**Floor screed levelling robot: product brief**

**Who and why**
- Flooring contractors that run their own machines and pay for the repairs.
- Levelling semi-dry cement screed is done kneeling, and it is slow. We want a battery-powered robot that levels it to a laser plane.
- Premium site tool: downtime matters more than purchase price, but every repair is counted.

**Work**
- At least 60 m² an hour.
- Flat to 3 mm under a 2 m straightedge, guided by the contractor's rotating laser.
- Works from 15 mm below to 80 mm above the surface that it stands on.
- Leaves at most 25 mm unworked along a straight wall.
- Moves 5 kg of mortar; survives 180 N sideways at the working face when it meets a stone.
- Travels over screed that it has just finished: forwards, backwards and sideways, with heading correction. Mean ground pressure at most 20 kPa.

**Power**
- 48 V, rated at 1,540 W; six hours on a charge.
- Battery exchanged without tools.

**Handling**
- Parked for transport: at most 900 mm long, 750 mm wide (doorways) and 600 mm high.
- At most 80 kg, lifted over sills by two people. Either side alone must hold 650 N upward, in case one carrier slips.

**Site**
- Wet cement, grains up to 8 mm, dust and splashes. Cleaned with brush and sponge.
- Emergency stop to ISO 13850. Nothing may sink or roll when power is cut.

**Upkeep**
- Surfaces that wear on the mortar are changed on site with hand tools, without opening a sealed drive.
- Other drive repairs may go to the workshop.

**Volume**
- 200 a year.

## Design

**Standing on what it has just made**

The hard requirement is the floor under the robot. At the 80 kg limit, four wheels carry 196 N each. At 20 kPa each needs 98 cm² of contact, so a 100 mm wide wheel must touch over 98 mm. A rigid wheel of 200 mm diameter does that only in a rut 13 mm deep. Two tracks would spread the load, but they scuff when they turn and cannot go sideways. So I make it walk on flat feet.

A large sole in the middle carries the robot while it works. A skid on each side carries it while it steps. Linear actuators would put sliding seals in the mortar. Cranks need only rotary seals, and one rotation gives both lift and stride. The skids' throw is 25 mm, so a turn moves the body 50 mm. The sole's cranks turn about the long axis with a throw of 20 mm and shift the robot 40 mm sideways. A raised sole still has 10 mm under the belly, enough for an 8 mm grain.

My design mass is 65 kg, but the sum over the pieces comes nearer 72, so I check feet and drives at 72. The side step is the worst: 72 × 9.81 × 0.020 = 14 N m. A 400 W servo gives 1.27 N m × 50 × 0.55 = 35 N m through a 50:1 worm reducer, at 60 rpm. The worm wastes nearly half the power, but its hollow shaft sits straight on the crank shaft and fits inside the frame. All three step drives are alike, with separate motors for left and right so that the heading can be corrected.

Each foot hangs on two crank shafts, which would lose step at the dead centres. A roller chain keeps them in phase. Even if one shaft carried the full 14 N m, the pull would be 14 / 0.0256 = 550 N, against a breaking load above 4 kN. An acetal slipper lifts both runs alike, so tensioning does not shift the phase.

**Reaching past its own feet**

A fixed screeding beam can be no wider than the 750 mm door, and it would push its whole strip of mortar at once. I use a narrow head that sweeps across the front. Two 120 mm discs stand 130 mm apart, and a sweep of 520 mm makes a strip 520 + 130 + 120 = 770 mm wide. Two steps advance 100 mm, which the discs cover with 20 mm to spare.

The body rises 25 mm in every step, so the head finishes only while the sole stands. Two steps take 2 s and the sweep 1.3 s; with reversals I allow 3.5 s. That makes 0.77 × 0.1 × 3600 / 3.5 = 79 m² an hour along a lane.

For the sweep, a screw of 10 mm lead would have to turn at 2,400 rpm among grit to reach 400 mm/s. A steel-cord toothed belt does it at 240 rpm of its pulley. A 200 W servo with a 5:1 planetary reducer gives 0.64 × 5 × 0.9 / 0.0159 = 180 N. In a sweep the driver holds this to 100 N, so that the head should stall before the sole slips.

Height needs fine control and a small motor, so there I do use a ball screw, of 4 mm lead. A 100 W servo yields about 420 N; the slide with its tool weighs roughly 100 N. The laser receiver rides on this slide, so the loop also corrects any sinking of the feet.

The discs counter-rotate, so their drag torques largely cancel. Two meshing wheels of 104 teeth, module 1.25, set the 130 mm spacing directly. A 250 W motor on a 21-tooth pinion gives 0.8 × 104/21 × 0.95 = 3.76 N m at 600 rpm.

With 180 N sideways at a disc, the lower lift blocks take most. The force acts 198 mm below the blocks' middle, and the pairs are 75 mm apart: (180 × 198/75 + 90) / 2 = 280 N each. The discs also stand 137 mm ahead of the rails, which are 56 mm apart. That adds 180 × 137 / 56 / 2 = 220 N on each block, as push or pull. Together that is 500 N, against a static rating of about 3.9 kN for a 12 mm block.

**Plates, sheets and cement**

At 200 robots a year I avoid castings. The frame is 8 mm 6061 plate, laser-cut, with bearing seats milled afterwards. Tabs locate the plates, and 8 mm leaves 2 mm on each side of an M4 thread in an edge. The front wall is also the cross rail, with both guide seats milled in it. Covers are 5052 sheet, flat or bent. The gear case is milled from a block, with both spindle seats bored in one set-up, because their distance is the gear mesh. Only the cell cradles are moulded: they cap both ends of the cell block with thin insulating walls.

Wet cement attacks aluminium, so whatever treads on it or works in it is steel. Skids, sole and shroud are 304; the discs are 5 mm wear steel. Shafts are 420, ground for lip seals. Each spindle has a greased labyrinth and a flinger ahead of its seal. Encoders report where the feet are, so no switch has to sit down there.

**Power and leads**

During a step the two skid drives take 20 A, the discs 7, the lift 3 and the converter 2. That is 32 A, or 1,540 W, behind a slow 40 A fuse. The battery has 65 cells, 13 in series and 5 in parallel: 46.8 V × 25 Ah = 1,170 Wh. Six hours allow 195 W on average; I expect about 150 W.

The battery lies on top of the control box. There it adds nothing to the length and stays below the laser receiver's windows. Six cables reach the head through an energy chain that rolls on the deck. Those for the tool and the receiver then rise in an arch that follows the lift.

**Putting it together and taking it apart**

The frame is built round the step drives, from the cross wall outward, with the sole's front cranks and legs inside. The other cranks and the feet follow, then deck and control box, then rails and head. The tool is built on the bench and screwed under the slide.

Two thumb screws and a plug free the battery. Two hexagon bolts hold each disc, reached from above with a spanner under the shroud, so the gear case stays shut. Chain screws sit on the deck outside the control box. The price of the compact frame is that a worm reducer is a workshop job, because its crank shaft has to come out first.

**Against the brief**

- **Output:** 79 m² an hour calculated along a lane, but missed over a room. Walking back at 50 mm/s for the next lane adds 20 s to the 35 s that each metre takes: 0.77 × 3600 / 55 = 50 m². Worm reducers of 30:1 would bring 71 and still give 21 N m; they aren't in the model yet, and their current and the lane changes have to be worked out. Output and flatness are to be tested.
- **Working height:** met, 20 mm below to 100 mm above.
- **Wall strip:** to be tested along a wall ahead of the robot, with its last strides trimmed, and along one beside it, with a sweep after every single step there. The shroud stands 13.5 mm outside the discs, and its screw heads 16 mm ahead of them. A full stride can end almost 50 mm short of the wall ahead, so the control must trim the last few: with the sole let down 15 mm, one is 2 × √(25² − 15²) = 40 mm. The wall sensor looks back, so the operator must measure the gap ahead and send it by radio; a wall beside the robot the head has to find by touch, at a crawl. With 100 mm between sweeps, the round discs would leave scallops reaching 40 mm from a side wall; with 50 mm it is 19 mm. Missed along the wall behind the start, because in every lane the robot needs a first patch to stand on, laid by hand. From its rear leads to the discs that is 810 − 16 − 120 = 674 mm. I see no cheap cure, so I ask the buyer whether this strip along the whole wall may stay handwork. Round discs also leave the room's corners to a trowel.
- **Ground pressure:** met as a mean. The sole gives about 3 kPa. With the head at one end, one skid carries some 45 kg: 45 × 9.81 / (0.473 × 0.052) = 18 kPa. The weight lies forward, so a skid's toe presses considerably harder. Marks must be tested.
- **Travel:** forwards, backwards and sideways met. Heading correction offsets the two skids' phases, which tilts the body and drags the feet a little; to be tested.
- **Mortar and stones:** the 5 kg push is to be tested. So is the sole's grip, because 100 N at the head also twists the robot on it. The guides carry the 180 N: the cross rail's blocks, 50 mm apart, get at most 180 × (234 + 165) / 50 / 2 = 720 N each with the lift at its lowest, and size 15 is rated above 5 kN. The whole head is to be tested with it.
- **Power:** 48 V and 1,540 W met. Six hours to be tested.
- **Battery change:** met.
- **Wear parts:** met for discs, paddles, shroud and skids: two bolts free a disc and its paddle, four screws the shroud, and six from below a skid. Those six have sockets 1.7 mm deep in the tread, so a skid must be changed before they wear away. The sole's screws lie under sealant, so its change on site is to be tested.
- **Size:** met, about 810 × 672 × 510 mm over the leads at the rear, with the lift at zero.
- **Mass:** met at 65 to 72 kg; to be weighed.
- **Lifting:** 650 N on one handle bends each tube end with 325 × 46 = 15 N m, or 40 MPa, and the middle of the grip with at most 650 × 296 / 4 = 48 N m, or 130 MPa. The tube stands both, as 304 yields at about 205 MPa. Plug welds, handle bolts, posts, deck and deck screws take the same pull and are to be tested. 72 kg would bring 706 N and a slip adds a jerk of up to half that, because the second carrier's share arrives at once, so before release they must hold 1.5 × 706 = 1,060 N, pulled at the handle's front end because the weight lies forward. That bends the tube's front end with at most 1,060 × 46 = 49 N m, or 130 MPa, which it stands too.
- **Stop:** one channel drops the contactor, the other the drivers' torque. Brakes sit on steps, traverse and lift; a step's must hold 14 / 50 = 0.28 N m, and their ratings and closing times are still to be confirmed. Conformity to be tested. Keeping people off the turning discs is missed: where a spanner gets under the shroud, so does a hand or a toe, to discs at 600 rpm. Before release the head needs a presence sensor that stops them first, which the model still lacks; its range and their run-down have to be worked out, and neither walls nor raw mortar may trip it.
- **Site:** sealing to be tested. The guide rails are protected only by wipers, and the aluminium legs and rear apron get splashed, so daily cleaning matters. Before release the bare legs, cranks, belly pan and gear case also need an alkali-resistant coating, which isn't drawn yet.
- **Cost:** not costed.

design.py (build123d, millimetres) builds the pieces and their assembly, and ends with product, the parts list, where each made piece names the folder of its shop programs. Its other words: bodies: what moves as one, the first standing still; joins: how the copies of a body hold; joints: a tree, each at 0 in the pose drawn; stops: copies that meet at the end of a range; loops: pins that close a linkage; couples: gears, screws, belts and cables; cables: drawn only; order: each copy with the way it comes from, and how far; show: about six seconds of the product at work; yearly: how many are made in a year; spec: the ratings, loads, sizes and flows of such a product; drives: what moves each axis; tools: tool points with their payload; balances: it walks, flies, swims or balances. Part 1 of 5:

FILE: design.py
"""Walking floor screed levelling robot. X points to the head, Y to the left side, Z up."""

import math
from functools import cache

from build123d import *


UP, DOWN, FORE, AFT, LEFT, RIGHT = (0, 0, 1), (0, 0, -1), (1, 0, 0), (-1, 0, 0), (0, 1, 0), (0, -1, 0)
BOTH = (-1, 1)

# Metric screws: pitch, clearance hole, countersink (ISO 10642), hole of a self-clinching nut
PITCH = {3: 0.5, 4: 0.7, 5: 0.8, 6: 1, 8: 1.25, 12: 1.75}
CLEAR = {3: 3.4, 4: 4.5, 5: 5.5, 6: 6.6, 8: 9}
SINK = {3: 6.8, 4: 9, 5: 11.2, 6: 13.5}
CLINCH_HOLE = {3: 4.2, 4: 5.4}
LEAD_IN = 0.5
EDGE_THREAD = 11  # depth of the M4 threads in plate edges

# Chassis
HALF_LENGTH, HALF_WIDTH, BELLY, DECK = 250, 260, 45, 195
PLATE, SKIN, DECK_T, THIN = 8, 2, 3, 1.5
FRAME_TOP = DECK - DECK_T
SIDE_Y = HALF_WIDTH - SKIN - PLATE  # inner face of the side plates
INNER_Y = 197  # inner face of the inner walls
REAR_X, CROSS_X = SKIN - HALF_LENGTH, 202  # rear faces of rear plate and cross wall
TAB_Z, TAB_H, TAB_L, TAB_PLAY = 90, 20, 7, 0.2
FRAME_SCREW_Z = (62, 168)
WINDOW_Z, WINDOW_H, WINDOW_R = 126, 92, 12  # lightening windows
SIDE_WINDOWS = ((-72, 116), (72, 116))  # middle, length
INNER_WINDOWS = ((-62, 124), (76, 124))
REAR_WINDOW = (0, 130)
SIDE_PANEL_SCREWS = ((-230, 156), (0, 156), (230, 156), (0, 58))
REAR_PANEL_SCREWS = [(s * 230, z) for s in BOTH for z in (58, 156)]
REAR_VENT_Y, REAR_VENT_L, REAR_VENT_Z = 134, 84, (120, 130, 140, 150, 160)
SHAFT_HOLE = 24  # where a crank shaft passes a panel
DECK_SIDE_X, DECK_INNER_X, DECK_END_Y = (-215, -55, 105, 220), (-172, 62), 125
PAN_SIDE_X, PAN_CROSS_Y = (-120, 120), 50

# Cranks and feet
CRANK_Z, THROW, SOLE_THROW, CRANK_T, CRANK_GAP = 90, 25, 20, 15, 2  # a raised foot stays 10 under the belly pan, clear of an 8 mm grain
STEP_X, SOLE_Y = 176, 120  # half the distance between the crank shafts of a skid, and of the sole
CRANK_DISC_D, CRANK_HUB_D, CRANK_EYE_D = 80, 34, 24
SHAFT_D, SHAFT_END_D, SHAFT_END_L = 20, 17, 10.5
WASHER_D, WASHER_T, WASHER_SEAT_D = 22, 4, 23
PIN_D, PIN_COLLAR_D, PIN_PRESS, PIN_THREAD, LEG_PRESS = 12, 16, 0.036, 14, 0.02  # pins ground to s6; bearings in N7 seats, against a shoulder and with retaining compound
SKID_LEG_T, SKID_LEG_GAP, SKID_BEARING = 15, 2, (12, 28, 12)  # double-row bearing 3001, which takes the skid's tilting moment
SOLE_LEG_T, SOLE_LEG_GAP, SOLE_BEARING = 12, 4, (12, 28, 8)  # bearing 6001; the rear bar lies in the gap
SKID_LEG_W, SKID_LEG_L, SKID_LEG_SCREWS = 58, 84, (-18, 0, 18)
SOLE_LEG_W, SOLE_LEG_L, SOLE_LEG_SCREWS = 44, 77, (-13, 13)
SKID_T, SKID_X, SKID_OUT, SKID_IN = 6, (-223, 250), 9, 43
SOLE_T, SOLE_W, SOLE_X, SOLE_TAB_W, SOLE_WAIST_X, SOLE_NOSE, SOLE_EDGE = 2, 424, (-285, 262), 48, -160, 27, 12
RIB_W, RIB_H, RIB_PAD, SOLE_KEY_HOLE = 16, 10, 16, 10
HUB_Z = SOLE_T + RIB_H + SOLE_LEG_L
BAR_W, BAR_TOP, BAR_FLANGE, BAR_NOTCH, BAR_SLOT, BAR_SLOT_Z = 404, 102, 18, 80, (150, 7), 88
BAR_EAR_Z, BAR_SCREW = (8, 52), 54  # screw: below the leg's hub
WALL_SENSOR_Y, WALL_SENSOR_Z, WALL_SENSOR_PITCH, WALL_SENSOR_HOLE, WALL_SENSOR_SCREW = 22, 44, 30, 17, 48
SOLE_ANGLE = math.degrees(math.acos((CRANK_Z - HUB_Z) / SOLE_THROW))  # the sole's cranks, from straight down
SOLE_SHIFT = -SOLE_THROW * math.sin(math.radians(SOLE_ANGLE))
STEP_SHOULDER_Y = HALF_WIDTH + CRANK_GAP
SOLE_SHOULDER_X = (-HALF_LENGTH - CRANK_GAP, CROSS_X + PLATE + CRANK_GAP)
SKID_LEG_OUT, SOLE_LEG_OUT = CRANK_T + SKID_LEG_GAP, CRANK_T + SOLE_LEG_GAP  # from a shaft's shoulder to the leg's inner face

# Step drives
SEAL = (20, 35, 5)  # radial shaft seal, DIN 3760
FLANGE_BOLTS, FLANGE_T, FLANGE_H, FLANGE_SPIGOT = 71, 9, 21, 2.5  # two-bolt flange bearing unit; its spigot centres it in the seal's bore, and stops the seal
WORM_W, WORM_SIZE, WORM_CENTRES, WORM_FLANGE, WORM_PILOT, WORM_BOLTS, WORM_RATIO = 62, 84, 35, 55, 50, 46, 50
CHAIN_PITCH, SPROCKET_TEETH, SPROCKET_L, SPROCKET_TEETH_AT, SPROCKET_SCREW_AT = 8, 20, 20, 15, 6  # ISO 606 05B
CHAIN_R = CHAIN_PITCH / math.sin(math.pi / SPROCKET_TEETH) / 2
CHAIN_PLATE_H, SPROCKET_HUB_D = 7.1, 42  # the hub stays under ISO 606's shroud diameter, clear of the chain's plates
STEP_SPROCKET, SOLE_SPROCKET = -53, -95  # along a shaft, from its shoulder; the skids' sprockets butt the outer bearings' rings
STEP_WORM = INNER_Y - WORM_W / 2 - STEP_SHOULDER_Y
SOLE_WORM = CROSS_X - WORM_W / 2 - SOLE_SHOULDER_X[1]
DRIVEN_SHAFT_L, IDLE_SHAFT_L = 128, 87
SPROCKET_KEY, WORM_KEY, END_KEY = (6, 16), (6, 40), (5, 10)  # DIN 6885: width, length
KEY_DEPTH, HUB_KEY_DEPTH = {5: 3, 6: 3.5}, {5: 2.3, 6: 2.8}
SLIPPER_L, SLIPPER_BACK, SLIPPER_T, SLIPPER_CHAIN = 44, 14, 26, 19  # the last three from its back: to the arms' roots, to their ends, to the chain's middle
SLIPPER_SHOE, SLIPPER_R, SLIPPER_ARM_Z = 12, 6, (150, 164)  # it can rise 28, which takes up 9.8 mm or 1.1 % of a step chain
SWITCH, SWITCH_SCREWS, SWITCH_SPOT, SWITCH_BORE = (32, 12, 10), (-11, 0), 10, (6, 4)  # inductive block switch: its sunk screws and its sensing spot, from its middle
LIMIT_GAP = 3  # from a switch to its target; it is sure to switch at 4
CABLE_HOLE, WALL_CABLE_HOLE = 9.5, (165, 176)  # for the grommets of the limit switches' cables
TIE_X, TIE_Y, TIE_DROP = (30, 85), 126, 6  # the ties that carry them under the deck
SERVO_60 = (60, 50, 70, 14, 30)  # flange, pilot, bolt circle, shaft, shaft length
SERVO_40 = (40, 30, 46, 8, 25)
NEMA_23 = (57, 38.1, 47.14 * math.sqrt(2), 8, 22)
STEP_SERVO_L, TRAVERSE_SERVO_L, LIFT_SERVO_L, TOOL_MOTOR_L, MOTOR_FLANGE_T = 148, 128, 102, 115, 7

# Cross rail
RAIL_HALF, RAIL_BOTTOM, RAIL_TOP, APRON_HALF = 333, 100, 258, 292
RAIL_FACE = HALF_LENGTH + PLATE
RAIL_SLOT = (556, 18)
STRIP_W, STRIP_SCREW_Y = 28, (-260, -60, 60, 260)
STRIP_HEM_Z, GUARD_Z, GUARD_REACH = 239, 208, 18  # its flange before the belt and before the pulleys
GUIDE_Z, GUIDE_L, GUIDE_PITCH, GUIDE_H = (116, 182), 640, 60, 24  # 15 mm profile guide
GUIDE_HOLES = [GUIDE_PITCH * k for k in range(-5, 6)]
GUIDE_W, GUIDE_SEAT, GUIDE_SEAT_W, RAIL_CAP_T = 15, 1, 15.5, 1.1  # each rail lies in a milled seat, against its lower shoulder
BLOCK_Y, BLOCK_L, BLOCK_SCREWS = 25, 40, 26
TRAVERSE = GUIDE_L - 2 * BLOCK_Y - BLOCK_L
HEAD_Y = 40
BUFFER, BUFFER_SCREWS = (28, 12, 8), 20
BELT_Z, BELT_X, BELT_W, BELT_T, DRIVE_Y, IDLER_Y = 230, 260, 15, 1.8, 305, -315  # HTD 5M belt
ECCENTRIC = 1.5  # of the idler's core, which tensions the belt
BELT_PITCH, PULLEY_TEETH, LIFT_PULLEY_TEETH, PITCH_LINE = 5, 20, 16, 0.57
PLANET_L, PLANET_PILOT, PLANET_BOLTS, PLANET_SHAFT_HOLE, PLANET_RATIO = 75, 40, 52, 22, 5
CLAMP_Y, CLAMP_L, CLAMP_Z, CLAMP_SCREW_Z, CLAMP_SCREWS = -5, 30, (207, 237), 229, 16
CLAMP_TEETH, CLAMP_PLAY, GROOVE_D, GROOVE_IN = 6, 0.1, 3.1, 0.6  # grooves for HTD 5M teeth
LIMIT_TRIP, LIMIT_Z, LIMIT_CABLE_Y, TRIP_D, TRIP_L = TRAVERSE / 2 - 10, 149, 228, 12, 20  # a switch trips 10 before the buffer
LIMIT_Y = LIMIT_TRIP + TRIP_D / 2 - SWITCH_SPOT
MOTOR_COVER_X, MOTOR_COVER_Y, MOTOR_COVER_TOP, MOTOR_COVER_HEM = 40, (245, 270, 339), 263, 210
MOTOR_COVER_NOTCH, DECK_CABLE_HOLE = (96, 28), (70, 229, 24)  # for the traverse servo's plugs and cables

# Energy chain to the head, behind the control box
ENERGY, ENERGY_ROOM, ENERGY_FLOOR, ENERGY_R, ENERGY_X = (37, 15), (30, 10), 3, 38, 170  # its radius is 7.5 diameters of the thickest cable
ENERGY_END_L, ENERGY_SCREWS = 25, (16, 15)
ENERGY_FOOT_Y, ENERGY_BEND_Y, ENERGY_HEAD_Y = 45, -85, 36  # the bend as the head stands; it rolls from -242.5 to 32.5, always on the deck
ENERGY_TOP = DECK + 2 * ENERGY_R + ENERGY[1]
TUNNEL_X = (147, 193)  # where the chain passes through the teal box

# Head; Y counts from the head's middle
CARRIAGE_X, CARRIAGE_T, CARRIAGE_HALF, CARRIAGE_BOTTOM, SHELF_Z = RAIL_FACE - GUIDE_SEAT + GUIDE_H, 9, 42, 95, 371
GUSSET, GUSSET_TOE, GUSSET_Y, GUSSET_TOP_SCREWS, GUSSET_BACK_SCREWS = (38, 56), 18, 14, (15, 31), (25, 49)  # from its square corner
LIFT_GUIDE_Y, LIFT_GUIDE_Z, LIFT_GUIDE_L, LIFT_GUIDE_PITCH, LIFT_GUIDE_W, LIFT_GUIDE_H = 28, 237.5, 230, 25, 12, 13  # MGN12
LIFT_BLOCK_Z, LIFT_BLOCK_L, LIFT_BLOCK_SCREWS = (160, 235), 35, (20, 15)
LIFT_RANGE = (-20, 100)
LIFT_SWITCH_Z, LIFT_CABLE_Z, LIFT_CABLE_WINDOW = 333, 303, 20
SLIDE_WINDOW = ((-30, 30), (118, 142))  # lightening
LIFT_FACE = CARRIAGE_X + CARRIAGE_T
SLIDE_X = LIFT_FACE + LIFT_GUIDE_H
SLIDE_Z, SLIDE_STEP_Z, SLIDE_SCREW_Z = (100, 253), 160, (122, 148)
SCREW_X, SCREW_D, SCREW_LEAD, SCREW_Z, SCREW_JOURNAL_Z = 329, 12, 4, (155, 396), 347  # ball screw 1204
NUT_D, NUT_BOLTS, NUT_BRACKET, NUT_BRACKET_Z, NUT_BRACKET_SCREWS = 22, 32, (36, 50, 24), 185, (38, 12)
SUPPORT_D, SUPPORT_BOLTS = 28, 35  # fixed support unit
LIFT_MOTOR_X, LIFT_MOTOR_SHIFT, LIFT_PULLEY_Z, LIFT_BELT_W = 219, 1.5, 385.5, 9
HEAD_X, HEAD_HALF, HEAD_Z, HEAD_LID_T = (127, 352), 45, (266, 399), 3
SHELF_SCREW_Y, HEAD_END_SCREW_Y, HEAD_SIDE_SCREW = (-28, 0, 28), 34, 85
HEAD_POSTS = [(x, s * 30) for x in (168, 305) for s in BOTH]
HEAD_FLOOR_SCREW, HEAD_CABLE_HOLE, HEAD_CLIP = (10, 281), (268, 300, 20), (222, 338)

TOOL_X, SPINDLE_Y, DISC_D, DISC_T, DISC_BOLTS, DISC_PILOT = 433, 65, 120, 5, 62, 16
MODULE, WHEEL_TEETH, PINION_TEETH, BACKLASH, WHEEL_T, WHEEL_Z = 1.25, 104, 21, 0.08, 10, 78
WHEEL_KEY = (END_KEY[0], 9)  # shorter than the wheel is thick, so that the end washer clamps the wheel
PINION_ANGLE = 232  # as seen from the left spindle
PINION_REACH = MODULE * (WHEEL_TEETH + PINION_TEETH) / 2
PINION_XY = (PINION_REACH * math.cos(math.radians(PINION_ANGLE)), SPINDLE_Y + PINION_REACH * math.sin(math.radians(PINION_ANGLE)))
PINION_Z, PINION_FACE, PINION_L, PINION_HUB_D, PINION_SCREW_Z = 77, 12, 20, 18, 16
PADDLE_T, PADDLE_W, PADDLE_REACH, PADDLE_BLADE, PADDLE_H = 3, 60, 50, 22, 36
SPINDLE_BEARING, SPINDLE_BEARING_Z, SPINDLE_SEAL = (15, 35, 11), (32, 62), (20, 30, 7)  # bearings 6202-2RS
SPINDLE_FLANGE_D, SPINDLE_FLANGE_T = 72, 8
MAZE_D, MAZE_H, MAZE_GAP = 36, 6, 1  # the greased labyrinth ahead of the lip seal
HOUSING_D, HOUSING_Z, HOUSING_FLANGE_D, HOUSING_FLANGE_T, HOUSING_PILOT, HOUSING_BOLTS = 44, 17, 63, 6, (40, 2.7), 54
PILOT_RELIEF = 0.4  # over a housing's pilot, so that its flange alone bears; the recess's floor leaves the bearings 0.1 of end play
CASE_Z, CASE_H, CASE_FLOOR, CASE_R, CASE_WALL, CASE_LID_T = 70, 24, 6, 72, 4, 6
CASE_SCREWS = [(sx * 53, sy * 118) for sx in BOTH for sy in BOTH] + [(46, 0)]
CASE_BOSS_R, CASE_DOWELS, DOWEL = 7, [(s * 62, -16) for s in BOTH], (4, 12)
DOWEL_SLIP, DOWEL_SLOT_L = 0.02, 6  # the lid slips over the dowels, with a hole under the motor and a slot in front
PINION_ROOM_R, MESH_ROOM, CASE_BORE = 17, ((PINION_XY[0], 30), (-12, 14)), 30
WHEEL_HOLE_D, WHEEL_HOLE_CIRCLE, WHEEL_HOLES, SPACER_D, SPACER_PLAY = 34, 76, 5, 20, 0.2
LID_TOP = CASE_Z + CASE_H + CASE_LID_T
LID_NOTCH, LID_SLIDE_SCREW_Y = (342, 30), (-60, -25, 25, 60)
SHROUD_Z, SHROUD_TOE_Z, SHROUD_WRAP, SHROUD_TAB, SHROUD_SCREW, SHROUD_SEAM = (2, 69), 46, 55, (84, 90), (28, 81), 1  # the skirt ends behind the raw strip of two steps

# Tool cover and mast
CHEEK_T, CHEEK_Y, CHEEK_X, CHEEK_TOP, CHEEK_KNEE, CHEEK_FOOT_X = 4, 81, (322, 412, 505), 310, 184, 301
SLOPE = math.degrees(math.atan2(CHEEK_TOP - CHEEK_KNEE, CHEEK_X[2] - CHEEK_X[1]))
CROSS_BAR, CROSS_BAR_HOLES = 15, (-50, 0, 50)
LID_BAR_X, MAST_BAR_Z, SLOPE_BAR_AT = (425, 492), (250, 296), (18, 58, 128)
MAST_X, MAST, MAST_Z, MAST_KNOB_Z, RECEIVER_H, RECEIVER_SPIGOT = 388, (20, 40, 2), (238, 420), 403, 90, 30

# Control box, handles and battery
BOX_X, BOX_HALF, BOX_TOP = (-230, 120), 212, 309
BOX_MID = sum(BOX_X) / 2
GASKET_W, GASKET_T, GASKET_GAP = 8, 3, 2  # the foam under the lid is squeezed by a third
BOX_VENT_Y, BOX_VENT_L, BOX_VENT_Z = 135, 86, (219, 237, 256)
FAN_Z, FAN, FAN_T, FAN_SCREWS = 261, 60, 25, 50
GRILLE_R, GRILLE_W, GRILLE_ARC = 25.5, 7, (14, 76)
M12_HOLE, M16_HOLE, BUTTON_HOLE = 12.4, 16.4, 22.4  # for glands, antenna and 22 mm buttons
LEAD_GLANDS, BATTERY_GLAND = ((72, 256), (-48, 230)), (-74, 258)
OVAL, OVAL_Z, OVAL_SCREWS, OVAL_WINDOW, OVAL_OPENING, METER_SCREWS = (160, 78), 252, (80, 60), (50, 22), (84, 36), 64
HANDLE_D, HANDLE_WALL, HANDLE_SPAN, HANDLE_Z, HANDLE_OUT, HANDLE_RISE, HANDLE_R = 20, 1.5, 296, 287, 46, 82, 26
HANDLE_PLUG_L, WELD_GROOVE = 15, 1.5
POST, POST_BOLT_IN, POST_THREADS = 25, 6.5, (16, 10)
START_BUTTON, STOP_BUTTON, ANTENNA = (73, -37), (10, 160), (102, -75)
CABLE_CLAMP, CABLE_CLAMP_XY, CABLE_CLAMP_SCREWS, CABLE_SLOT = (18, 56, 10), (115, 105), (111, 44), (34, 5.5)  # for the head's cables
BOX_FILTER, FILTER_T, FAN_FILTER_T = (94, 52), 6, 4
BATTERY_X, BATTERY, BATTERY_Z, BATTERY_END_T = -117, (137, 288, 83), 314, 8
BATTERY_PORTS, BATTERY_PORT_Z, PORT_D = (-35, 12), 49, 20
BATTERY_SIDE_SCREW_Z, BATTERY_FLOOR_SCREW_X = (44, 66), 40
GRIP_HINGE, BATTERY_GRIP_SCREWS, BATTERY_GAUGE = 12, 84, (-48, -107)  # the grip's screws stand so far ahead of its hinge, which lies over the pack's mass centre
BATTERY_KNOB_Z, BATTERY_FEET = 14, (48, 75)
KEY_PIN_X, KEY_PIN, KEY_PIN_HEAD, KEY_PIN_HOLE = 24, (4, 9), (6, 1), (5, 5)  # off centre, so that the pack seats one way round only
CELLS, BMS, BMS_Z, PACK_FUSE, PACK_FUSE_X, PACK_FUSE_Z, PORT_L = (130, 227, 72), (110, 10, 30), 5, (38, 12, 16), (45, 0), 42, 11
CRADLE_WALL, CRADLE_BULKHEAD, CRADLE_LIP, CRADLE_PLAY, CRADLE_DRAFT = 2, 2.5, 20, 0.2, 0.6
CRADLE_FILLET, CRADLE_CORNER, CELLS_EDGE = 1, 1.5, 2  # radii at the walls' roots, between the walls, and of the cell block's sleeve
GATE_POCKET = (12, 1.2)  # it keeps the gate's vestige clear of the hood
CRADLE_WINDOW, CRADLE_WINDOW_Z, CRADLE_CHANNEL = (84, 10), 68, (40, 60)  # for straps and leads
TRAY_L, TRAY_LIPS, TRAY_PLAY, TRAY_SCREWS = 190, (16, 30), 0.5, (25, 70)
TRAY_LEAN, TRAY_FLARE, TRAY_STOP_X = 25, 12, (-50, 0)  # lips and end stops lean out, and catch a pack that comes 5 mm off

# Electrics
MOUNT_D, MOUNT_H, MOUNTS = 15, 15, [(x, s * 165) for x in (-185, 95) for s in BOTH]
GEAR_PLATE_X, GEAR_PLATE_HALF, GEAR_PLATE_T, GEAR_PLATE_Z = (-197, 108), 175, 4, DECK + MOUNT_H
GEAR_TOP = GEAR_PLATE_Z + GEAR_PLATE_T
DRIVER, DRIVER_X, DRIVER_Y = (98, 34, 64), 40, (-135, -85, -35, 15, 65, 115)
DROP_X, DROP_W, DROP_L, GROMMET_D = -48, 36, 290, 32  # where the cables go down through plate and deck
BOARD, BOARD_T, BOARD_R, BOARD_XY, BOARD_SCREWS, BOARD_HOLE, STANDOFF_L = (96, 116), 1.6, 3, (-132, 94), (86, 106), 3.2, 10
SOCKETS = {  # the controller's keyed sockets, from its middle
    **{name: (41, -34 + 21 * k) for k, name in enumerate(("right limit", "left limit", "lift home"))},
    "receiver": (41, 30), "drivers": (26, 51), "stop": (8, 51), "start": (-8, 51),
    "radio": (26, -51), "supply": (10, -51), "coil": (-4, -51), "tilt": (-24, -51),
    "fan": (-41, -40), "sensor bus": (-41, -22), "sensor supply": (-41, -4),
}
MODULES = {  # length, width, height, place and turn on the electronics plate
    "Driver": (*DRIVER, [(DRIVER_X, y, 0) for y in DRIVER_Y]),
    "Converter": (60, 44, 28, [(-145, -62, 0)]),
    "Radio receiver": (30, 36, 18, [(-105, 2, 0)]),
    "Tilt sensor": (28, 30, 20, [(-166, 2, 0)]),
    "Fuse holder": (44, 20, 24, [(-150, -104, 0)]),
    "Contactor": (44, 40, 52, [(-140, -142, 0)]),
    "Terminal block": (84, 20, 34, [(-85, -100, 90)]),
}
EAR, EAR_T, EAR_SCREW = 14, 2, 9


def at(point, up=UP, x=None):
    """The place at a point whose Z axis points along up; its X axis lies level, unless it is given."""
    return Location(Plane(origin=point, z_dir=up, x_dir=x or (FORE if abs(up[2]) > 0.99 else Vector(UP).cross(Vector(up)))))


def grid(width, height, z=0, about=(0, 0)):
    """The four corners of a rectangle."""
    return [(about[0] + sx * width / 2, about[1] + sy * height / 2, z) for sx in BOTH for sy in BOTH]


def ring(d, count=4, z=0, about=(0, 0), start=45):
    """Points on a bolt circle."""
    turns = [math.radians(start + 360 * k / count) for k in range(count)]
    return [(about[0] + d / 2 * math.cos(a), about[1] + d / 2 * math.sin(a), z) for a in turns]


SINKING, RISING = (Align.CENTER, Align.CENTER, Align.MAX), (Align.CENTER, Align.CENTER, Align.MIN)


def holes(d, depth, points, up=UP):
    """Plain holes, or threads that go through, in the face that looks along up."""
    with Locations(*[at(p, up) for p in points]):
        Cylinder(d / 2, depth, align=SINKING, mode=Mode.SUBTRACT)


def countersunk(m, depth, points, up=UP):
    """Clearance holes for countersunk screws."""
    with Locations(*[at(p, up) for p in points]):
        Cylinder(CLEAR[m] / 2, depth, align=SINKING, mode=Mode.SUBTRACT)
        Cone(CLEAR[m] / 2, SINK[m] / 2, (SINK[m] - CLEAR[m]) / 2, align=SINKING, mode=Mode.SUBTRACT)


def drilled(d, depth, points, up=UP):
    """Blind holes, with the drill's point."""
    with Locations(*[at(p, up) for p in points]):
        Cylinder(d / 2, depth, align=SINKING, mode=Mode.SUBTRACT)
        with Locations((0, 0, -depth)):
            Cone(0, d / 2, d / 2 / math.tan(math.radians(59)), align=SINKING, mode=Mode.SUBTRACT)


def tapped(m, depth, points, up=UP):
    """Blind threads, drilled three pitches deeper."""
    holes(m, depth, points, up)
    drilled(m - PITCH[m], depth + 3 * PITCH[m], points, up)


def seats(d, depth, points, up=UP):
    """Bores that take a bearing, seal, pin or pilot, with a lead-in chamfer."""
    with Locations(*[at(p, up) for p in points]):
        Cylinder(d / 2, depth, align=SINKING, mode=Mode.SUBTRACT)
        Cone(d / 2, d / 2 + LEAD_IN, LEAD_IN, align=SINKING, mode=Mode.SUBTRACT)


def through_seats(d, points):
    """Seats right through a plate, with a lead-in on both faces."""
    seats(d, PLATE, [(*p, PLATE) for p in points])
    seats(d, PLATE, [(*p, 0) for p in points], DOWN)


def span(x, y, radius=0, mode=Mode.ADD):
    """A rectangle between two values of x and two of y, in the open sketch."""
    with Locations((sum(x) / 2, sum(y) / 2)):
        size = abs(x[1] - x[0]), abs(y[1] - y[0])
        RectangleRounded(*size, radius, mode=mode) if radius else Rectangle(*size, mode=mode)


def block(x, y, z, mode=Mode.ADD):
    """A box between two values of each of x, y and z, in the open part."""
    with Locations((sum(x) / 2, sum(y) / 2, sum(z) / 2)):
        Box(abs(x[1] - x[0]), abs(y[1] - y[0]), abs(z[1] - z[0]), mode=mode)


def rod(d, start, end, point=(0, 0, 0), up=UP, mode=Mode.ADD):
    """A cylinder from start to end along up, in the open part."""
    with Locations(at(point, up) * Pos(0, 0, min(start, end))):
        Cylinder(d / 2, abs(end - start), align=RISING, mode=mode)


def about(middle, size):
    return middle - size / 2, middle + size / 2


def turned(*corners):
    """The half section of a round piece: (diameter, z) or (diameter, z, chamfer) at each corner."""
    with BuildSketch(Plane.XZ) as section:
        Polygon(*[(c[0] / 2, c[1]) for c in corners], align=None)
        for d, z, size in (c for c in corners if len(c) > 2):
            chamfer(section.vertices().sort_by_distance((d / 2, z))[0], size)
    return section.sketch


def folded(corners, t, r):
    """The section of a bent sheet: one face runs through the corners, and the metal lies to its left."""
    points = [Vector(p) for p in corners]
    ways = [(b - a).normalized() for a, b in zip(points, points[1:])]
    lefts = [Vector(-w.Y, w.X) for w in ways]
    other = [p + (a + b) * (t / (1 + a.dot(b))) for p, a, b in zip(points, [lefts[0], *lefts], [*lefts, lefts[-1]])]
    with BuildSketch() as section:
        Polygon(*points, *other[::-1], align=None)
        for p, q, a, b in zip(points[1:], other[1:], ways, ways[1:]):
            outside, inside = (p, q) if a.cross(b).Z > 0 else (q, p)
            fillet(section.vertices().sort_by_distance(outside)[0], r + t)
            fillet(section.vertices().sort_by_distance(inside)[0], r)
    return section.sketch


def involute(teeth):
    """The outline of a spur gear of 20 degrees, with a tooth on the X axis."""
    pitch, pressure = MODULE * teeth / 2, math.radians(20)
    base, root, tip = pitch * math.cos(pressure), pitch - 1.25 * MODULE, pitch + MODULE
    unrolled = lambda r: math.tan(a := math.acos(min(base / r, 1))) - a
    half = lambda r: (math.pi * MODULE / 2 - BACKLASH) / (2 * pitch) + unrolled(pitch) - unrolled(r)
    point = lambda r, a: (r * math.cos(a), r * math.sin(a))
    foot, step, edges = max(base, root), 2 * math.pi / teeth, []
    for a in (k * step for k in range(teeth)):
        for s in BOTH:
            edges.append(Edge.make_three_point_arc(*[point(r, a + s * half(r)) for r in (foot, pitch, tip)]))
            if foot > root:
                edges.append(Edge.make_line(*[point(r, a + s * half(foot)) for r in (root, foot)]))
        edges.append(Edge.make_three_point_arc(*[point(tip, a + s * half(tip)) for s in (-1, 0, 1)]))
        edges.append(Edge.make_three_point_arc(*[point(root, a + b) for b in (half(foot), step / 2, step - half(foot))]))
    return Face(Wire(edges))


def hub_keyway(d, width, z):
    """A keyway to DIN 6885 through a hub of that bore, on its -X side."""
    block((-d / 2 - HUB_KEY_DEPTH[width], 0), about(0, width), z, Mode.SUBTRACT)


def shaft_keyway(d, width, z):
    """A round-ended keyway to DIN 6885 on the -X side of a shaft."""
    floor = Plane(origin=(KEY_DEPTH[width] - d / 2, 0, sum(z) / 2), x_dir=UP, z_dir=AFT)
    with BuildSketch(floor) as slot:
        SlotOverall(abs(z[1] - z[0]), width)
    extrude(slot.sketch, amount=d, mode=Mode.SUBTRACT)


# ---------------------------------------------------------------- Chassis
# The upright plates lie flat here: their X is the robot's X or Y, their Y is its height.

FRAME_Z = (BELLY, FRAME_TOP)
SIDE_MID, INNER_MID, REAR_MID, CROSS_MID = SIDE_Y + PLATE / 2, INNER_Y + PLATE / 2, REAR_X + PLATE / 2, CROSS_X + PLATE / 2
TAB, TAB_SLOT_Z = about(TAB_Z, TAB_H), about(TAB_Z, TAB_H + TAB_PLAY)
FLANGE_Z = about(CRANK_Z, FLANGE_BOLTS)
REAR_VENT_WINDOW_L, REAR_VENT_WINDOW_Z = REAR_VENT_L + 4, (REAR_VENT_Z[0] - 3, REAR_VENT_Z[-1] + 6)


def tab_slots(places):
    for x in places:
        span(about(x, PLATE + TAB_PLAY), TAB_SLOT_Z, mode=Mode.SUBTRACT)


def windows(places):
    for x, length in places:
        span(about(x, length), about(WINDOW_Z, WINDOW_H), WINDOW_R, Mode.SUBTRACT)


@cache
def make_side_plate():
    """Carries the outer bearings of a skid's two crank shafts; it is countersunk on both faces, to serve either side."""
    with BuildPart() as part:
        with BuildSketch():
            span((-HALF_LENGTH, HALF_LENGTH), FRAME_Z)
            span((HALF_LENGTH, HALF_LENGTH + TAB_L), TAB)
            span((-HALF_LENGTH, REAR_X + PLATE), TAB_SLOT_Z, mode=Mode.SUBTRACT)
            windows(SIDE_WINDOWS)
        extrude(amount=PLATE)
        through_seats(SEAL[1], [(s * STEP_X, CRANK_Z) for s in BOTH])
        holes(6, PLATE, [(s * STEP_X, z, PLATE) for s in BOTH for z in FLANGE_Z])
        holes(4, PLATE, [(x, z, PLATE) for x, z in SIDE_PANEL_SCREWS])
        countersunk(4, PLATE, [(REAR_MID, z, PLATE) for z in FRAME_SCREW_Z])
        countersunk(4, PLATE, [(REAR_MID, z, 0) for z in FRAME_SCREW_Z], DOWN)
        tapped(4, EDGE_THREAD, [(HALF_LENGTH, z, PLATE / 2) for z in FRAME_SCREW_Z], FORE)
        tapped(4, EDGE_THREAD, [(x, FRAME_TOP, PLATE / 2) for x in DECK_SIDE_X], LEFT)
        tapped(4, EDGE_THREAD, [(x, BELLY, PLATE / 2) for x in PAN_SIDE_X], RIGHT)
    return part.part


@cache
def make_inner_wall():
    """Carries a skid's worm reducer and the inner bearing of its front shaft"""
    rear = REAR_X + PLATE
    with BuildPart() as part:
        with BuildSketch():
            span((rear, HALF_LENGTH), FRAME_Z)
            span((rear - TAB_L, HALF_LENGTH + TAB_L), TAB)
            tab_slots([CROSS_MID])
            windows(INNER_WINDOWS)
        extrude(amount=PLATE)
        through_seats(WORM_PILOT, [(-STEP_X, CRANK_Z)])
        holes(CLEAR[5], PLATE, grid(WORM_BOLTS, WORM_BOLTS, PLATE, (-STEP_X, CRANK_Z)))
        through_seats(SEAL[1], [(STEP_X, CRANK_Z)])
        holes(CABLE_HOLE, PLATE, [(*WALL_CABLE_HOLE, PLATE)])
        holes(6, PLATE, [(STEP_X, z, PLATE) for z in FLANGE_Z])
        holes(CLEAR[4], PLATE, [(CROSS_MID, z, PLATE) for z in FRAME_SCREW_Z])
        tapped(4, EDGE_THREAD, [(HALF_LENGTH, z, PLATE / 2) for z in FRAME_SCREW_Z], FORE)
        tapped(4, EDGE_THREAD, [(rear, z, PLATE / 2) for z in FRAME_SCREW_Z], AFT)
        tapped(4, EDGE_THREAD, [(x, FRAME_TOP, PLATE / 2) for x in DECK_INNER_X], LEFT)
    return part.part


@cache
def make_rear_plate():
    """Carries the rear bearings of the sole's crank shafts; its upper windows take the filters behind the rear panel's vents"""
    with BuildPart() as part:
        with BuildSketch():
            span((-SIDE_Y, SIDE_Y), FRAME_Z)
            span((-SIDE_Y - TAB_L, SIDE_Y + TAB_L), TAB)
            tab_slots([-INNER_MID, INNER_MID])
            windows([REAR_WINDOW])
            for s in BOTH:
                span(about(s * REAR_VENT_Y, REAR_VENT_WINDOW_L), REAR_VENT_WINDOW_Z, 4, Mode.SUBTRACT)
        extrude(amount=PLATE)
        through_seats(SEAL[1], [(s * SOLE_Y, CRANK_Z) for s in BOTH])
        holes(6, PLATE, [(y, CRANK_Z, PLATE) for s in BOTH for y in about(s * SOLE_Y, FLANGE_BOLTS)])
        holes(4, PLATE, [(*p, PLATE) for p in REAR_PANEL_SCREWS])
        countersunk(4, PLATE, [(s * INNER_MID, z, 0) for s in BOTH for z in FRAME_SCREW_Z], DOWN)
        for s in BOTH:
            tapped(4, EDGE_THREAD, [(s * SIDE_Y, z, PLATE / 2) for z in FRAME_SCREW_Z], (s, 0, 0))
        tapped(4, EDGE_THREAD, [(s * DECK_END_Y, FRAME_TOP, PLATE / 2) for s in BOTH], LEFT)
        tapped(4, EDGE_THREAD, [(s * PAN_CROSS_Y, BELLY, PLATE / 2) for s in BOTH], RIGHT)
    return part.part


@cache
def make_cross_wall():
    """Shuts the drive room off from the sole's front cranks, and carries their reducer and bearing"""
    with BuildPart() as part:
        with BuildSketch():
            span((-INNER_Y, INNER_Y), FRAME_Z)
            span((-INNER_Y - TAB_L, INNER_Y + TAB_L), TAB)
        extrude(amount=PLATE)
        through_seats(WORM_PILOT, [(SOLE_Y, CRANK_Z)])
        through_seats(SEAL[1], [(-SOLE_Y, CRANK_Z)])
        countersunk(5, PLATE, grid(WORM_BOLTS, WORM_BOLTS, PLATE, (SOLE_Y, CRANK_Z)))
        holes(6, PLATE, [(-SOLE_Y, z, PLATE) for z in FLANGE_Z])
        for s in BOTH:
            tapped(4, EDGE_THREAD, [(s * INNER_Y, z, PLATE / 2) for z in FRAME_SCREW_Z], (s, 0, 0))
        tapped(4, EDGE_THREAD, [(s * DECK_END_Y, FRAME_TOP, PLATE / 2) for s in BOTH], LEFT)
        tapped(4, EDGE_THREAD, [(s * PAN_CROSS_Y, BELLY, PLATE / 2) for s in BOTH], RIGHT)
    return part.part


BUFFER_Y = GUIDE_L / 2 + BUFFER[1] / 2
GUIDE_SEAT_Z = [(z - GUIDE_W / 2, z - GUIDE_W / 2 + GUIDE_SEAT_W) for z in GUIDE_Z]


@cache
def make_rail_plate():
    """The chassis' front wall and the cross rail in one; a key reaches the belt clamp's screws through the slot."""
    with BuildPart() as part:
        with BuildSketch():
            span((-RAIL_HALF, RAIL_HALF), (RAIL_BOTTOM, RAIL_TOP), 2)
            span((-APRON_HALF, APRON_HALF), (BELLY, RAIL_TOP), 2)
            span(about(0, RAIL_SLOT[0]), about(BELT_Z, RAIL_SLOT[1]), 3, Mode.SUBTRACT)
            tab_slots([s * y for s in BOTH for y in (INNER_MID, SIDE_MID)])
        extrude(amount=PLATE)
        for z in GUIDE_SEAT_Z:
            block((-RAIL_HALF, RAIL_HALF), z, (PLATE - GUIDE_SEAT, PLATE), Mode.SUBTRACT)
        holes(CLEAR[4], PLATE, [(s * y, z, PLATE) for s in BOTH for y in (INNER_MID, SIDE_MID) for z in FRAME_SCREW_Z])
        holes(4, PLATE, [(y, z, PLATE) for y in GUIDE_HOLES for z in GUIDE_Z])
        holes(3, PLATE, [(s * BUFFER_Y, z, PLATE) for s in BOTH for g in GUIDE_Z for z in about(g, BUFFER_SCREWS)])
        holes(3, PLATE, [(s * (LIMIT_Y + y), LIMIT_Z, PLATE) for s in BOTH for y in SWITCH_SCREWS])
        holes(CABLE_HOLE, PLATE, [(s * LIMIT_CABLE_Y, LIMIT_Z, PLATE) for s in BOTH])
        holes(5, PLATE, [(IDLER_Y, BELT_Z + ECCENTRIC, PLATE)])
        holes(PLANET_SHAFT_HOLE, PLATE, [(DRIVE_Y, BELT_Z, PLATE)])
        seats(PLANET_PILOT, 3.5, [(DRIVE_Y, BELT_Z, 0)], DOWN)
        countersunk(5, PLATE, ring(PLANET_BOLTS, 4, PLATE, (DRIVE_Y, BELT_Z)))
        tapped(4, EDGE_THREAD, [(y, RAIL_TOP, PLATE / 2) for y in STRIP_SCREW_Y], LEFT)
    return part.part


POSTS = [(x, s) for x in about(BOX_MID, HANDLE_SPAN) for s in BOTH]
POST_Y = BOX_HALF - SKIN - POST / 2
DECK_SCREWS = (
    [(x, s * INNER_MID) for x in DECK_INNER_X for s in BOTH]
    + [(x, s * DECK_END_Y) for x in (REAR_MID, CROSS_MID) for s in BOTH]
    + [(x, s * SIDE_MID) for s in BOTH for x in DECK_SIDE_X]  # the last two also hold the motor cover
)
GROMMETS = [(DROP_X, y) for y in DRIVER_Y[:4]]
CABLE_CLAMP_HOLES = [(CABLE_CLAMP_SCREWS[0], y) for y in about(CABLE_CLAMP_XY[1], CABLE_CLAMP_SCREWS[1])]
ENERGY_FOOT_HOLES = [(x, ENERGY_FOOT_Y + ENERGY_SCREWS[1]) for x in about(ENERGY_X, ENERGY_SCREWS[0])]
STEP_CHAIN_Y = STEP_SHOULDER_Y + STEP_SPROCKET + SPROCKET_TEETH_AT
SOLE_CHAIN_X = SOLE_SHOULDER_X[1] + SOLE_SPROCKET + SPROCKET_TEETH_AT
SLIPPER_HOLES = [(0, s * STEP_CHAIN_Y) for s in BOTH] + [(SOLE_CHAIN_X, 0)]


@cache
def make_deck():
    with BuildPart() as part:
        with BuildSketch() as plan:
            Rectangle(2 * HALF_LENGTH, 2 * HALF_WIDTH)
            fillet(plan.vertices().group_by(Axis.X)[0], 1)
        extrude(amount=DECK_T)
        holes(CLEAR[4], DECK_T, [(*p, DECK_T) for p in DECK_SCREWS])
        holes(CLEAR[6], DECK_T, [(x, s * (POST_Y - POST_BOLT_IN), DECK_T) for x, s in POSTS])
        holes(CLEAR[6], DECK_T, [(*p, DECK_T) for p in SLIPPER_HOLES])
        holes(CLINCH_HOLE[4], DECK_T, [(*p, DECK_T) for p in MOUNTS + CABLE_CLAMP_HOLES + ENERGY_FOOT_HOLES])
        holes(GROMMET_D, DECK_T, [(*p, DECK_T) for p in GROMMETS])
        holes(DECK_CABLE_HOLE[2], DECK_T, [(*DECK_CABLE_HOLE[:2], DECK_T)])
    return part.part


PAN_SCREWS = [(x, s * SIDE_MID) for x in PAN_SIDE_X for s in BOTH] + [(x, s * PAN_CROSS_Y) for x in (REAR_MID, CROSS_MID) for s in BOTH]


@cache
def make_belly_pan():
    """Closes the drive room from below"""
    with BuildPart() as part:
        with BuildSketch():
            span((-HALF_LENGTH, HALF_LENGTH), about(0, 2 * (SIDE_Y + PLATE)), 2)
            span((CROSS_X + PLATE + 2, HALF_LENGTH + 10), (-INNER_Y, INNER_Y), 2, Mode.SUBTRACT)
        extrude(amount=THIN)
        holes(CLEAR[4], THIN, [(*p, THIN) for p in PAN_SCREWS])
    return part.part


@cache
def make_side_panel():
    """The blue skin on a side plate."""
    with BuildPart() as part:
        with BuildSketch():
            span((-HALF_LENGTH, HALF_LENGTH), FRAME_Z, 1)
        extrude(amount=SKIN)
        holes(SHAFT_HOLE, SKIN, [(s * STEP_X, CRANK_Z, SKIN) for s in BOTH])
        holes(CLEAR[4], SKIN, [(*p, SKIN) for p in SIDE_PANEL_SCREWS])
    return part.part


@cache
def make_rear_panel():
    """The blue skin between the side plates' rear edges, with two fields of vent slots."""
    with BuildPart() as part:
        with BuildSketch():
            span(about(0, 2 * SIDE_Y - 0.6), FRAME_Z, 1)
            with Locations(*[(s * REAR_VENT_Y, z) for s in BOTH for z in REAR_VENT_Z]):
                SlotOverall(REAR_VENT_L, 4, mode=Mode.SUBTRACT)
        extrude(amount=SKIN)
        holes(SHAFT_HOLE, SKIN, [(s * SOLE_Y, CRANK_Z, SKIN) for s in BOTH])
        holes(CLEAR[4], SKIN, [(*p, SKIN) for p in REAR_PANEL_SCREWS])
    return part.part


# ---------------------------------------------------------------- Cranks and feet
# A crank shaft stands along Z with its shoulder at 0; the pin lies toward +X and the keys toward -X.

END_KEYWAY = (-END_KEY[0] / 2, SHAFT_END_L + END_KEY[0])
END_THREAD = 12


def step_shaft(length, keyways):
    with BuildPart() as part:
        revolve(turned((0, -length), (SHAFT_D, -length, 1), (SHAFT_D, 0, LEAD_IN), (SHAFT_END_D, 0), (SHAFT_END_D, SHAFT_END_L, LEAD_IN), (0, SHAFT_END_L)), Axis.Z)
        tapped(5, END_THREAD, [(0, 0, SHAFT_END_L)])
        shaft_keyway(SHAFT_END_D, END_KEY[0], END_KEYWAY)
        for middle, (width, long) in keyways:
            shaft_keyway(SHAFT_D, width, about(middle, long))
    return part.part


@cache
def make_driven_shaft():
    """A skid's rear crank shaft, which runs on into the worm reducer"""
    return step_shaft(DRIVEN_SHAFT_L, [(STEP_SPROCKET + SPROCKET_L / 2, SPROCKET_KEY), (STEP_WORM, WORM_KEY)])


@cache
def make_idle_shaft():
    """A skid's front crank shaft"""
    return step_shaft(IDLE_SHAFT_L, [(STEP_SPROCKET + SPROCKET_L / 2, SPROCKET_KEY)])


LONG_SHAFT_L = SOLE_SHOULDER_X[1] - SOLE_SHOULDER_X[0]


@cache
def make_long_shaft():
    """A crank shaft of the sole, with a crank at each end"""
    rear, end = -LONG_SHAFT_L, -LONG_SHAFT_L - SHAFT_END_L
    with BuildPart() as part:
        revolve(turned((0, end), (SHAFT_END_D, end, LEAD_IN), (SHAFT_END_D, rear), (SHAFT_D, rear, LEAD_IN), (SHAFT_D, 0, LEAD_IN), (SHAFT_END_D, 0), (SHAFT_END_D, SHAFT_END_L, LEAD_IN), (0, SHAFT_END_L)), Axis.Z)
        tapped(5, END_THREAD, [(0, 0, SHAFT_END_L)])
        tapped(5, END_THREAD, [(0, 0, end)], DOWN)
        shaft_keyway(SHAFT_END_D, END_KEY[0], END_KEYWAY)
        shaft_keyway(SHAFT_END_D, END_KEY[0], [rear - z for z in END_KEYWAY])
        shaft_keyway(SHAFT_D, SPROCKET_KEY[0], about(SOLE_SPROCKET + SPROCKET_L / 2, SPROCKET_KEY[1]))
        shaft_keyway(SHAFT_D, WORM_KEY[0], about(SOLE_WORM, WORM_KEY[1]))
    return part.part


def crank_bores(throw):
    holes(SHAFT_END_D, CRANK_T, [(0, 0, CRANK_T)])
    seats(WASHER_SEAT_D, WASHER_T, [(0, 0, CRANK_T)])
    seats(PIN_D, CRANK_T, [(throw, 0, CRANK_T)])
    hub_keyway(SHAFT_END_D, END_KEY[0], (0, CRANK_T))


@cache
def make_crank_disc():
    with BuildPart() as part:
        revolve(turned((0, 0), (CRANK_DISC_D, 0, LEAD_IN), (CRANK_DISC_D, CRANK_T, LEAD_IN), (0, CRANK_T)), Axis.Z)
        crank_bores(THROW)
    return part.part


@cache
def make_crank_arm():
    """A crank of the sole, slim enough to turn behind the rear bar"""
    lean = math.asin((CRANK_HUB_D - CRANK_EYE_D) / 2 / SOLE_THROW)
    flank = lambda x, d, s: (x + d / 2 * math.sin(lean), s * d / 2 * math.cos(lean))
    with BuildPart() as part:
        with BuildSketch():
            with BuildLine():
                ThreePointArc(flank(0, CRANK_HUB_D, 1), (-CRANK_HUB_D / 2, 0), flank(0, CRANK_HUB_D, -1))
                ThreePointArc(flank(SOLE_THROW, CRANK_EYE_D, 1), (SOLE_THROW + CRANK_EYE_D / 2, 0), flank(SOLE_THROW, CRANK_EYE_D, -1))
                for s in BOTH:
                    Line(flank(0, CRANK_HUB_D, s), flank(SOLE_THROW, CRANK_EYE_D, s))
            make_face()
        extrude(amount=CRANK_T, dir=UP)
        crank_bores(SOLE_THROW)
    return part.part


def crank_pin(out, width):
    """Pressed into its crank up to the collar; the journal ends short of the bearing, so that the hub screw clamps the inner ring."""
    foot, tight, collar, end = 1 - CRANK_T, PIN_D + PIN_PRESS, out - width, out - 0.2
    with BuildPart() as part:
        revolve(turned((0, foot), (tight, foot, LEAD_IN), (tight, 0), (PIN_COLLAR_D, 0), (PIN_COLLAR_D, collar), (PIN_D, collar), (PIN_D, end, LEAD_IN), (0, end)), Axis.Z)
        tapped(8, PIN_THREAD, [(0, 0, end)])
    return part.part


@cache
def make_skid_pin():
    return crank_pin(SKID_LEG_GAP + SKID_LEG_T, SKID_BEARING[2])


@cache
def make_sole_pin():
    return crank_pin(SOLE_LEG_GAP + SOLE_LEG_T, SOLE_BEARING[2])


@cache
def make_end_washer():
    """Holds a crank or a gear wheel on its shaft"""
    with BuildPart() as part:
        revolve(turned((0, 0), (WASHER_D, 0), (WASHER_D, WASHER_T, LEAD_IN), (0, WASHER_T)), Axis.Z)
        countersunk(5, WASHER_T, [(0, 0, WASHER_T)])
    return part.part


def leg(width, length, t, bearing, screws, face_screws=()):
    with BuildPart() as part:
        with BuildSketch():
            Circle(width / 2)
            span(about(0, width), (-length, 0))
        extrude(amount=t)
        seats(bearing[1] - LEG_PRESS, bearing[2], [(0, 0, t)])
        holes(bearing[1] - 4, t, [(0, 0, t)])
        tapped(4, EDGE_THREAD, [(x, -length, t / 2) for x in screws], RIGHT)
        for down in face_screws:
            holes(CLEAR[4], t, [(0, -down, t)])
    return part.part


@cache
def make_skid_leg():
    return leg(SKID_LEG_W, SKID_LEG_L, SKID_LEG_T, SKID_BEARING, SKID_LEG_SCREWS)


@cache
def make_sole_leg():
    return leg(SOLE_LEG_W, SOLE_LEG_L, SOLE_LEG_T, SOLE_BEARING, SOLE_LEG_SCREWS, [BAR_SCREW])


SKID_HOLES = [(s * STEP_X + x, 0, 0) for s in BOTH for x in SKID_LEG_SCREWS]


@cache
def make_right_skid():
    """A flat bar that sheds mortar; its origin lies under the line of the legs."""
    with BuildPart() as part:
        with BuildSketch():
            span(SKID_X, (-SKID_OUT, SKID_IN), 4)
        extrude(amount=SKID_T)
        countersunk(4, SKID_T, SKID_HOLES, DOWN)
    return part.part


@cache
def make_left_skid():
    with BuildPart() as part:
        add(make_right_skid())
        mirror(about=Plane.XZ, mode=Mode.REPLACE)
    return part.part


BAR_X = SOLE_SHOULDER_X[0] - SOLE_LEG_OUT
SOLE_LEG_X = (SOLE_SHOULDER_X[0] - SOLE_LEG_OUT - SOLE_LEG_T / 2, SOLE_SHOULDER_X[1] + SOLE_LEG_OUT + SOLE_LEG_T / 2)
SOLE_HOLES = [(x, s * SOLE_Y + y, 0) for x in SOLE_LEG_X for s in BOTH for y in SOLE_LEG_SCREWS]

@cache
def make_sole():
    """The wide middle foot that the robot rests on; its turned-up nose and sides keep the mortar off its top. It ends under the rear bar, with a tab under each leg"""
    nose, (inner, outer), half = SOLE_NOSE * math.cos(math.radians(45)), about(SOLE_Y, SOLE_TAB_W), SOLE_W / 2
    flat = half - 3 * SOLE_T
    with BuildPart() as part:
        extrude(Plane.XZ * folded([(SOLE_X[0], 0), (SOLE_X[1], 0), (SOLE_X[1] + nose, nose)], SOLE_T, SOLE_T), amount=flat, both=True)
        with BuildSketch() as plan:
            left = [(BAR_X, inner), (SOLE_X[0], inner), (SOLE_X[0], outer), (BAR_X, outer), (SOLE_WAIST_X, flat), (2 * SOLE_X[1], flat)]
            Polygon(*[(x, -y) for x, y in left], *left[::-1], align=None)
            fillet(plan.vertices().group_by(Axis.X)[0], 3)
        extrude(amount=2 * SOLE_NOSE, mode=Mode.INTERSECT)
        sides = folded([(-half, SOLE_EDGE), (-half, 0), (half, 0), (half, SOLE_EDGE)], SOLE_T, SOLE_T)
        extrude(Plane.YZ.offset(SOLE_WAIST_X) * sides, amount=SOLE_X[1] - 3 * SOLE_T - SOLE_WAIST_X, dir=FORE)
        holes(SOLE_KEY_HOLE, SOLE_T, SOLE_HOLES, DOWN)  # the legs' screws go in through these, and sealant fills them
    return part.part


@cache
def make_sole_rib():
    """Carries a pair of legs on its pads, above the mortar; with two of these the sole bows 0.6 mm at most"""
    with BuildPart() as part:
        with BuildSketch() as plan:
            span(SOLE_LEG_X, about(0, RIB_W))
            for x in SOLE_LEG_X:
                span(about(x, RIB_PAD), about(0, SOLE_LEG_W), 2)
            fillet([v for v in plan.vertices() if abs(v.Y) < RIB_W], RIB_H / 2)
        extrude(amount=RIB_H)
        countersunk(4, RIB_H, [(x, y, 0) for x in SOLE_LEG_X for y in SOLE_LEG_SCREWS], DOWN)
    return part.part


@cache
def make_rear_bar():
    """The pale apron across the sole's rear legs; its outer face lies at X = 0. The cranks swing through notches in its top, and the sole's ribs pass under it."""
    half, zone = BAR_W / 2, 2 * SKIN
    with BuildPart() as part:
        extrude(Plane.XZ * folded([(BAR_FLANGE, BAR_TOP), (0, BAR_TOP), (0, SOLE_T)], SKIN, SKIN), amount=half - zone, both=True)
        for s in BOTH:
            block((0, BAR_FLANGE), about(s * SOLE_Y, BAR_NOTCH), (BAR_TOP - zone - SKIN, BAR_TOP), Mode.SUBTRACT)
            block((0, SKIN), about(s * SOLE_Y, PIN_COLLAR_D + 2), (HUB_Z, BAR_TOP), Mode.SUBTRACT)
        ears = folded([(BAR_FLANGE, half), (0, half), (0, -half), (BAR_FLANGE, -half)], SKIN, SKIN)
        extrude(Plane.XY.offset(BAR_EAR_Z[0]) * ears, amount=BAR_EAR_Z[1] - BAR_EAR_Z[0], dir=UP)
        fillet([e for e in part.edges().filter_by(Axis.Y).group_by(Axis.X)[-1] if e.center().Z < BAR_SLOT_Z], 7)
        for s in BOTH:
            block((0, SKIN), about(s * SOLE_Y, SOLE_LEG_W + 1), (0, SOLE_T + RIB_H + 0.5), Mode.SUBTRACT)
        with BuildSketch(Plane.YZ):
            with Locations((0, BAR_SLOT_Z)):
                SlotOverall(*BAR_SLOT)
        extrude(amount=SKIN, mode=Mode.SUBTRACT)
        holes(PIN_COLLAR_D + 2, SKIN, [(0, s * SOLE_Y, HUB_Z) for s in BOTH], AFT)
        holes(CLINCH_HOLE[4], SKIN, [(0, s * SOLE_Y, HUB_Z - BAR_SCREW) for s in BOTH], AFT)
        holes(WALL_SENSOR_HOLE, SKIN, [(0, WALL_SENSOR_Y + k * WALL_SENSOR_PITCH, WALL_SENSOR_Z) for k in (-1, 0, 1)], AFT)
        holes(CLEAR[3], SKIN, [(0, WALL_SENSOR_Y + s * WALL_SENSOR_SCREW, WALL_SENSOR_Z) for s in BOTH], AFT)
    return part.part


SHOE_TOPS = [z - CHAIN_PLATE_H / 2 for z in about(CRANK_Z, 2 * CHAIN_R)]


@cache
def make_chain_slipper():
    """Tensions a chain: a screw through the deck draws it up, and its shoes lift both runs alike, so that the cranks stay in phase.
    Its thread is tapped tight, and keeps the setting"""
    length = about(0, SLIPPER_L)
    with BuildPart() as part:
        block(length, (SHOE_TOPS[0] - SLIPPER_SHOE, SLIPPER_ARM_Z[1]), (0, SLIPPER_BACK))
        for top in SHOE_TOPS:
            with BuildSketch() as shoe:
                span(length, (top - SLIPPER_SHOE, top))
                fillet(shoe.vertices().group_by(Axis.Y)[-1], SLIPPER_R)
            extrude(amount=SLIPPER_T)
        block(length, SLIPPER_ARM_Z, (0, SLIPPER_T))
        holes(6, SLIPPER_ARM_Z[1] - SLIPPER_ARM_Z[0], [(0, SLIPPER_ARM_Z[1], SLIPPER_CHAIN)], LEFT)
    return part.part


# ---------------------------------------------------------------- Traverse


def cover_strip(s, pulley, end):
    """Keeps mortar off one half of the belt, and fingers out of its pulley's nip; it comes off with the head at the other end."""
    inner, low = 0.25 * s, GUARD_Z - RAIL_TOP
    with BuildPart() as part:
        extrude(Plane.XZ.offset(-inner) * folded([(0, 0), (STRIP_W, 0), (STRIP_W, low)], THIN, THIN), amount=abs(end - inner), dir=(0, s, 0))
        block((0, 2 * STRIP_W), (0, pulley - s * GUARD_REACH), (low, STRIP_HEM_Z - RAIL_TOP), Mode.SUBTRACT)
        fillet(part.edges().filter_by(Axis.X).group_by(Axis.Z)[0], 5)
        holes(CLEAR[4], THIN, [(PLATE / 2, y, THIN) for y in STRIP_SCREW_Y if s * y > 0])
    return part.part


@cache
def make_right_cover_strip():
    return cover_strip(-1, IDLER_Y, IDLER_Y - 2)


@cache
def make_left_cover_strip():
    return cover_strip(1, DRIVE_Y, RAIL_HALF)


@cache
def make_motor_cover():
    """A hood over the traverse servo, at the far end of the rail"""
    foot, inner, outer = MOTOR_COVER_Y
    corners = [(foot, DECK), (inner + THIN, DECK), (inner + THIN, MOTOR_COVER_TOP - THIN), (outer - THIN, MOTOR_COVER_TOP - THIN), (outer - THIN, MOTOR_COVER_HEM)]
    with BuildPart() as part:
        extrude(Plane.YZ.offset(MOTOR_COVER_X) * folded(corners, THIN, THIN), amount=HALF_LENGTH - 1 - MOTOR_COVER_X, dir=FORE)
        block((MOTOR_COVER_X, MOTOR_COVER_NOTCH[0]), (inner, inner + THIN), about(BELT_Z, MOTOR_COVER_NOTCH[1]), Mode.SUBTRACT)
        holes(CLEAR[4], THIN, [(*p, DECK + THIN) for p in DECK_SCREWS[-2:]])
    return part.part


PULLEY_R = PULLEY_TEETH * BELT_PITCH / (2 * math.pi) - PITCH_LINE
CLAMP_D = CARRIAGE_X - BELT_X + 1
CLAMP_SLOT_Z, CLAMP_SLOT_D = (BELT_Z - PULLEY_R - BELT_T - CLAMP_PLAY, BELT_Z - PULLEY_R + CLAMP_PLAY), BELT_W + 1.5
CLAMP_GROOVES = [(BELT_PITCH * (k - (CLAMP_TEETH - 1) / 2), CLAMP_SLOT_Z[1] + GROOVE_IN, 0) for k in range(CLAMP_TEETH)]


@cache
def make_belt_clamp():
    """Slides over the endless belt from the front; six teeth lie in its grooves, and the slot is too narrow to let them out"""
    with BuildPart() as part:
        block(about(0, CLAMP_L), CLAMP_Z, (0, CLAMP_D))
        drilled(GROOVE_D, CLAMP_SLOT_D, CLAMP_GROOVES, DOWN)
        block(about(0, CLAMP_L), CLAMP_SLOT_Z, (0, CLAMP_SLOT_D), Mode.SUBTRACT)
        countersunk(4, CLAMP_D, [(y, CLAMP_SCREW_Z, 0) for y in about(0, CLAMP_SCREWS)], DOWN)
    return part.part


# ---------------------------------------------------------------- Head

BLOCK_HOLES = [(s * BLOCK_Y, z) for s in BOTH for g in GUIDE_Z for z in about(g, BLOCK_SCREWS)]
LIFT_GUIDE_HOLES = [(s * LIFT_GUIDE_Y, LIFT_GUIDE_Z + 2 * k * LIFT_GUIDE_PITCH) for s in BOTH for k in range(-2, 3)]
LIFT_BUFFER_Z = about(LIFT_GUIDE_Z, LIFT_GUIDE_L + BUFFER[1])
LIFT_BUFFERS = [(LIFT_GUIDE_Y, LIFT_BUFFER_Z[0]), (-LIFT_GUIDE_Y, LIFT_BUFFER_Z[0]), (LIFT_GUIDE_Y, LIFT_BUFFER_Z[1]), (-LIFT_GUIDE_Y, LIFT_BUFFER_Z[1])]
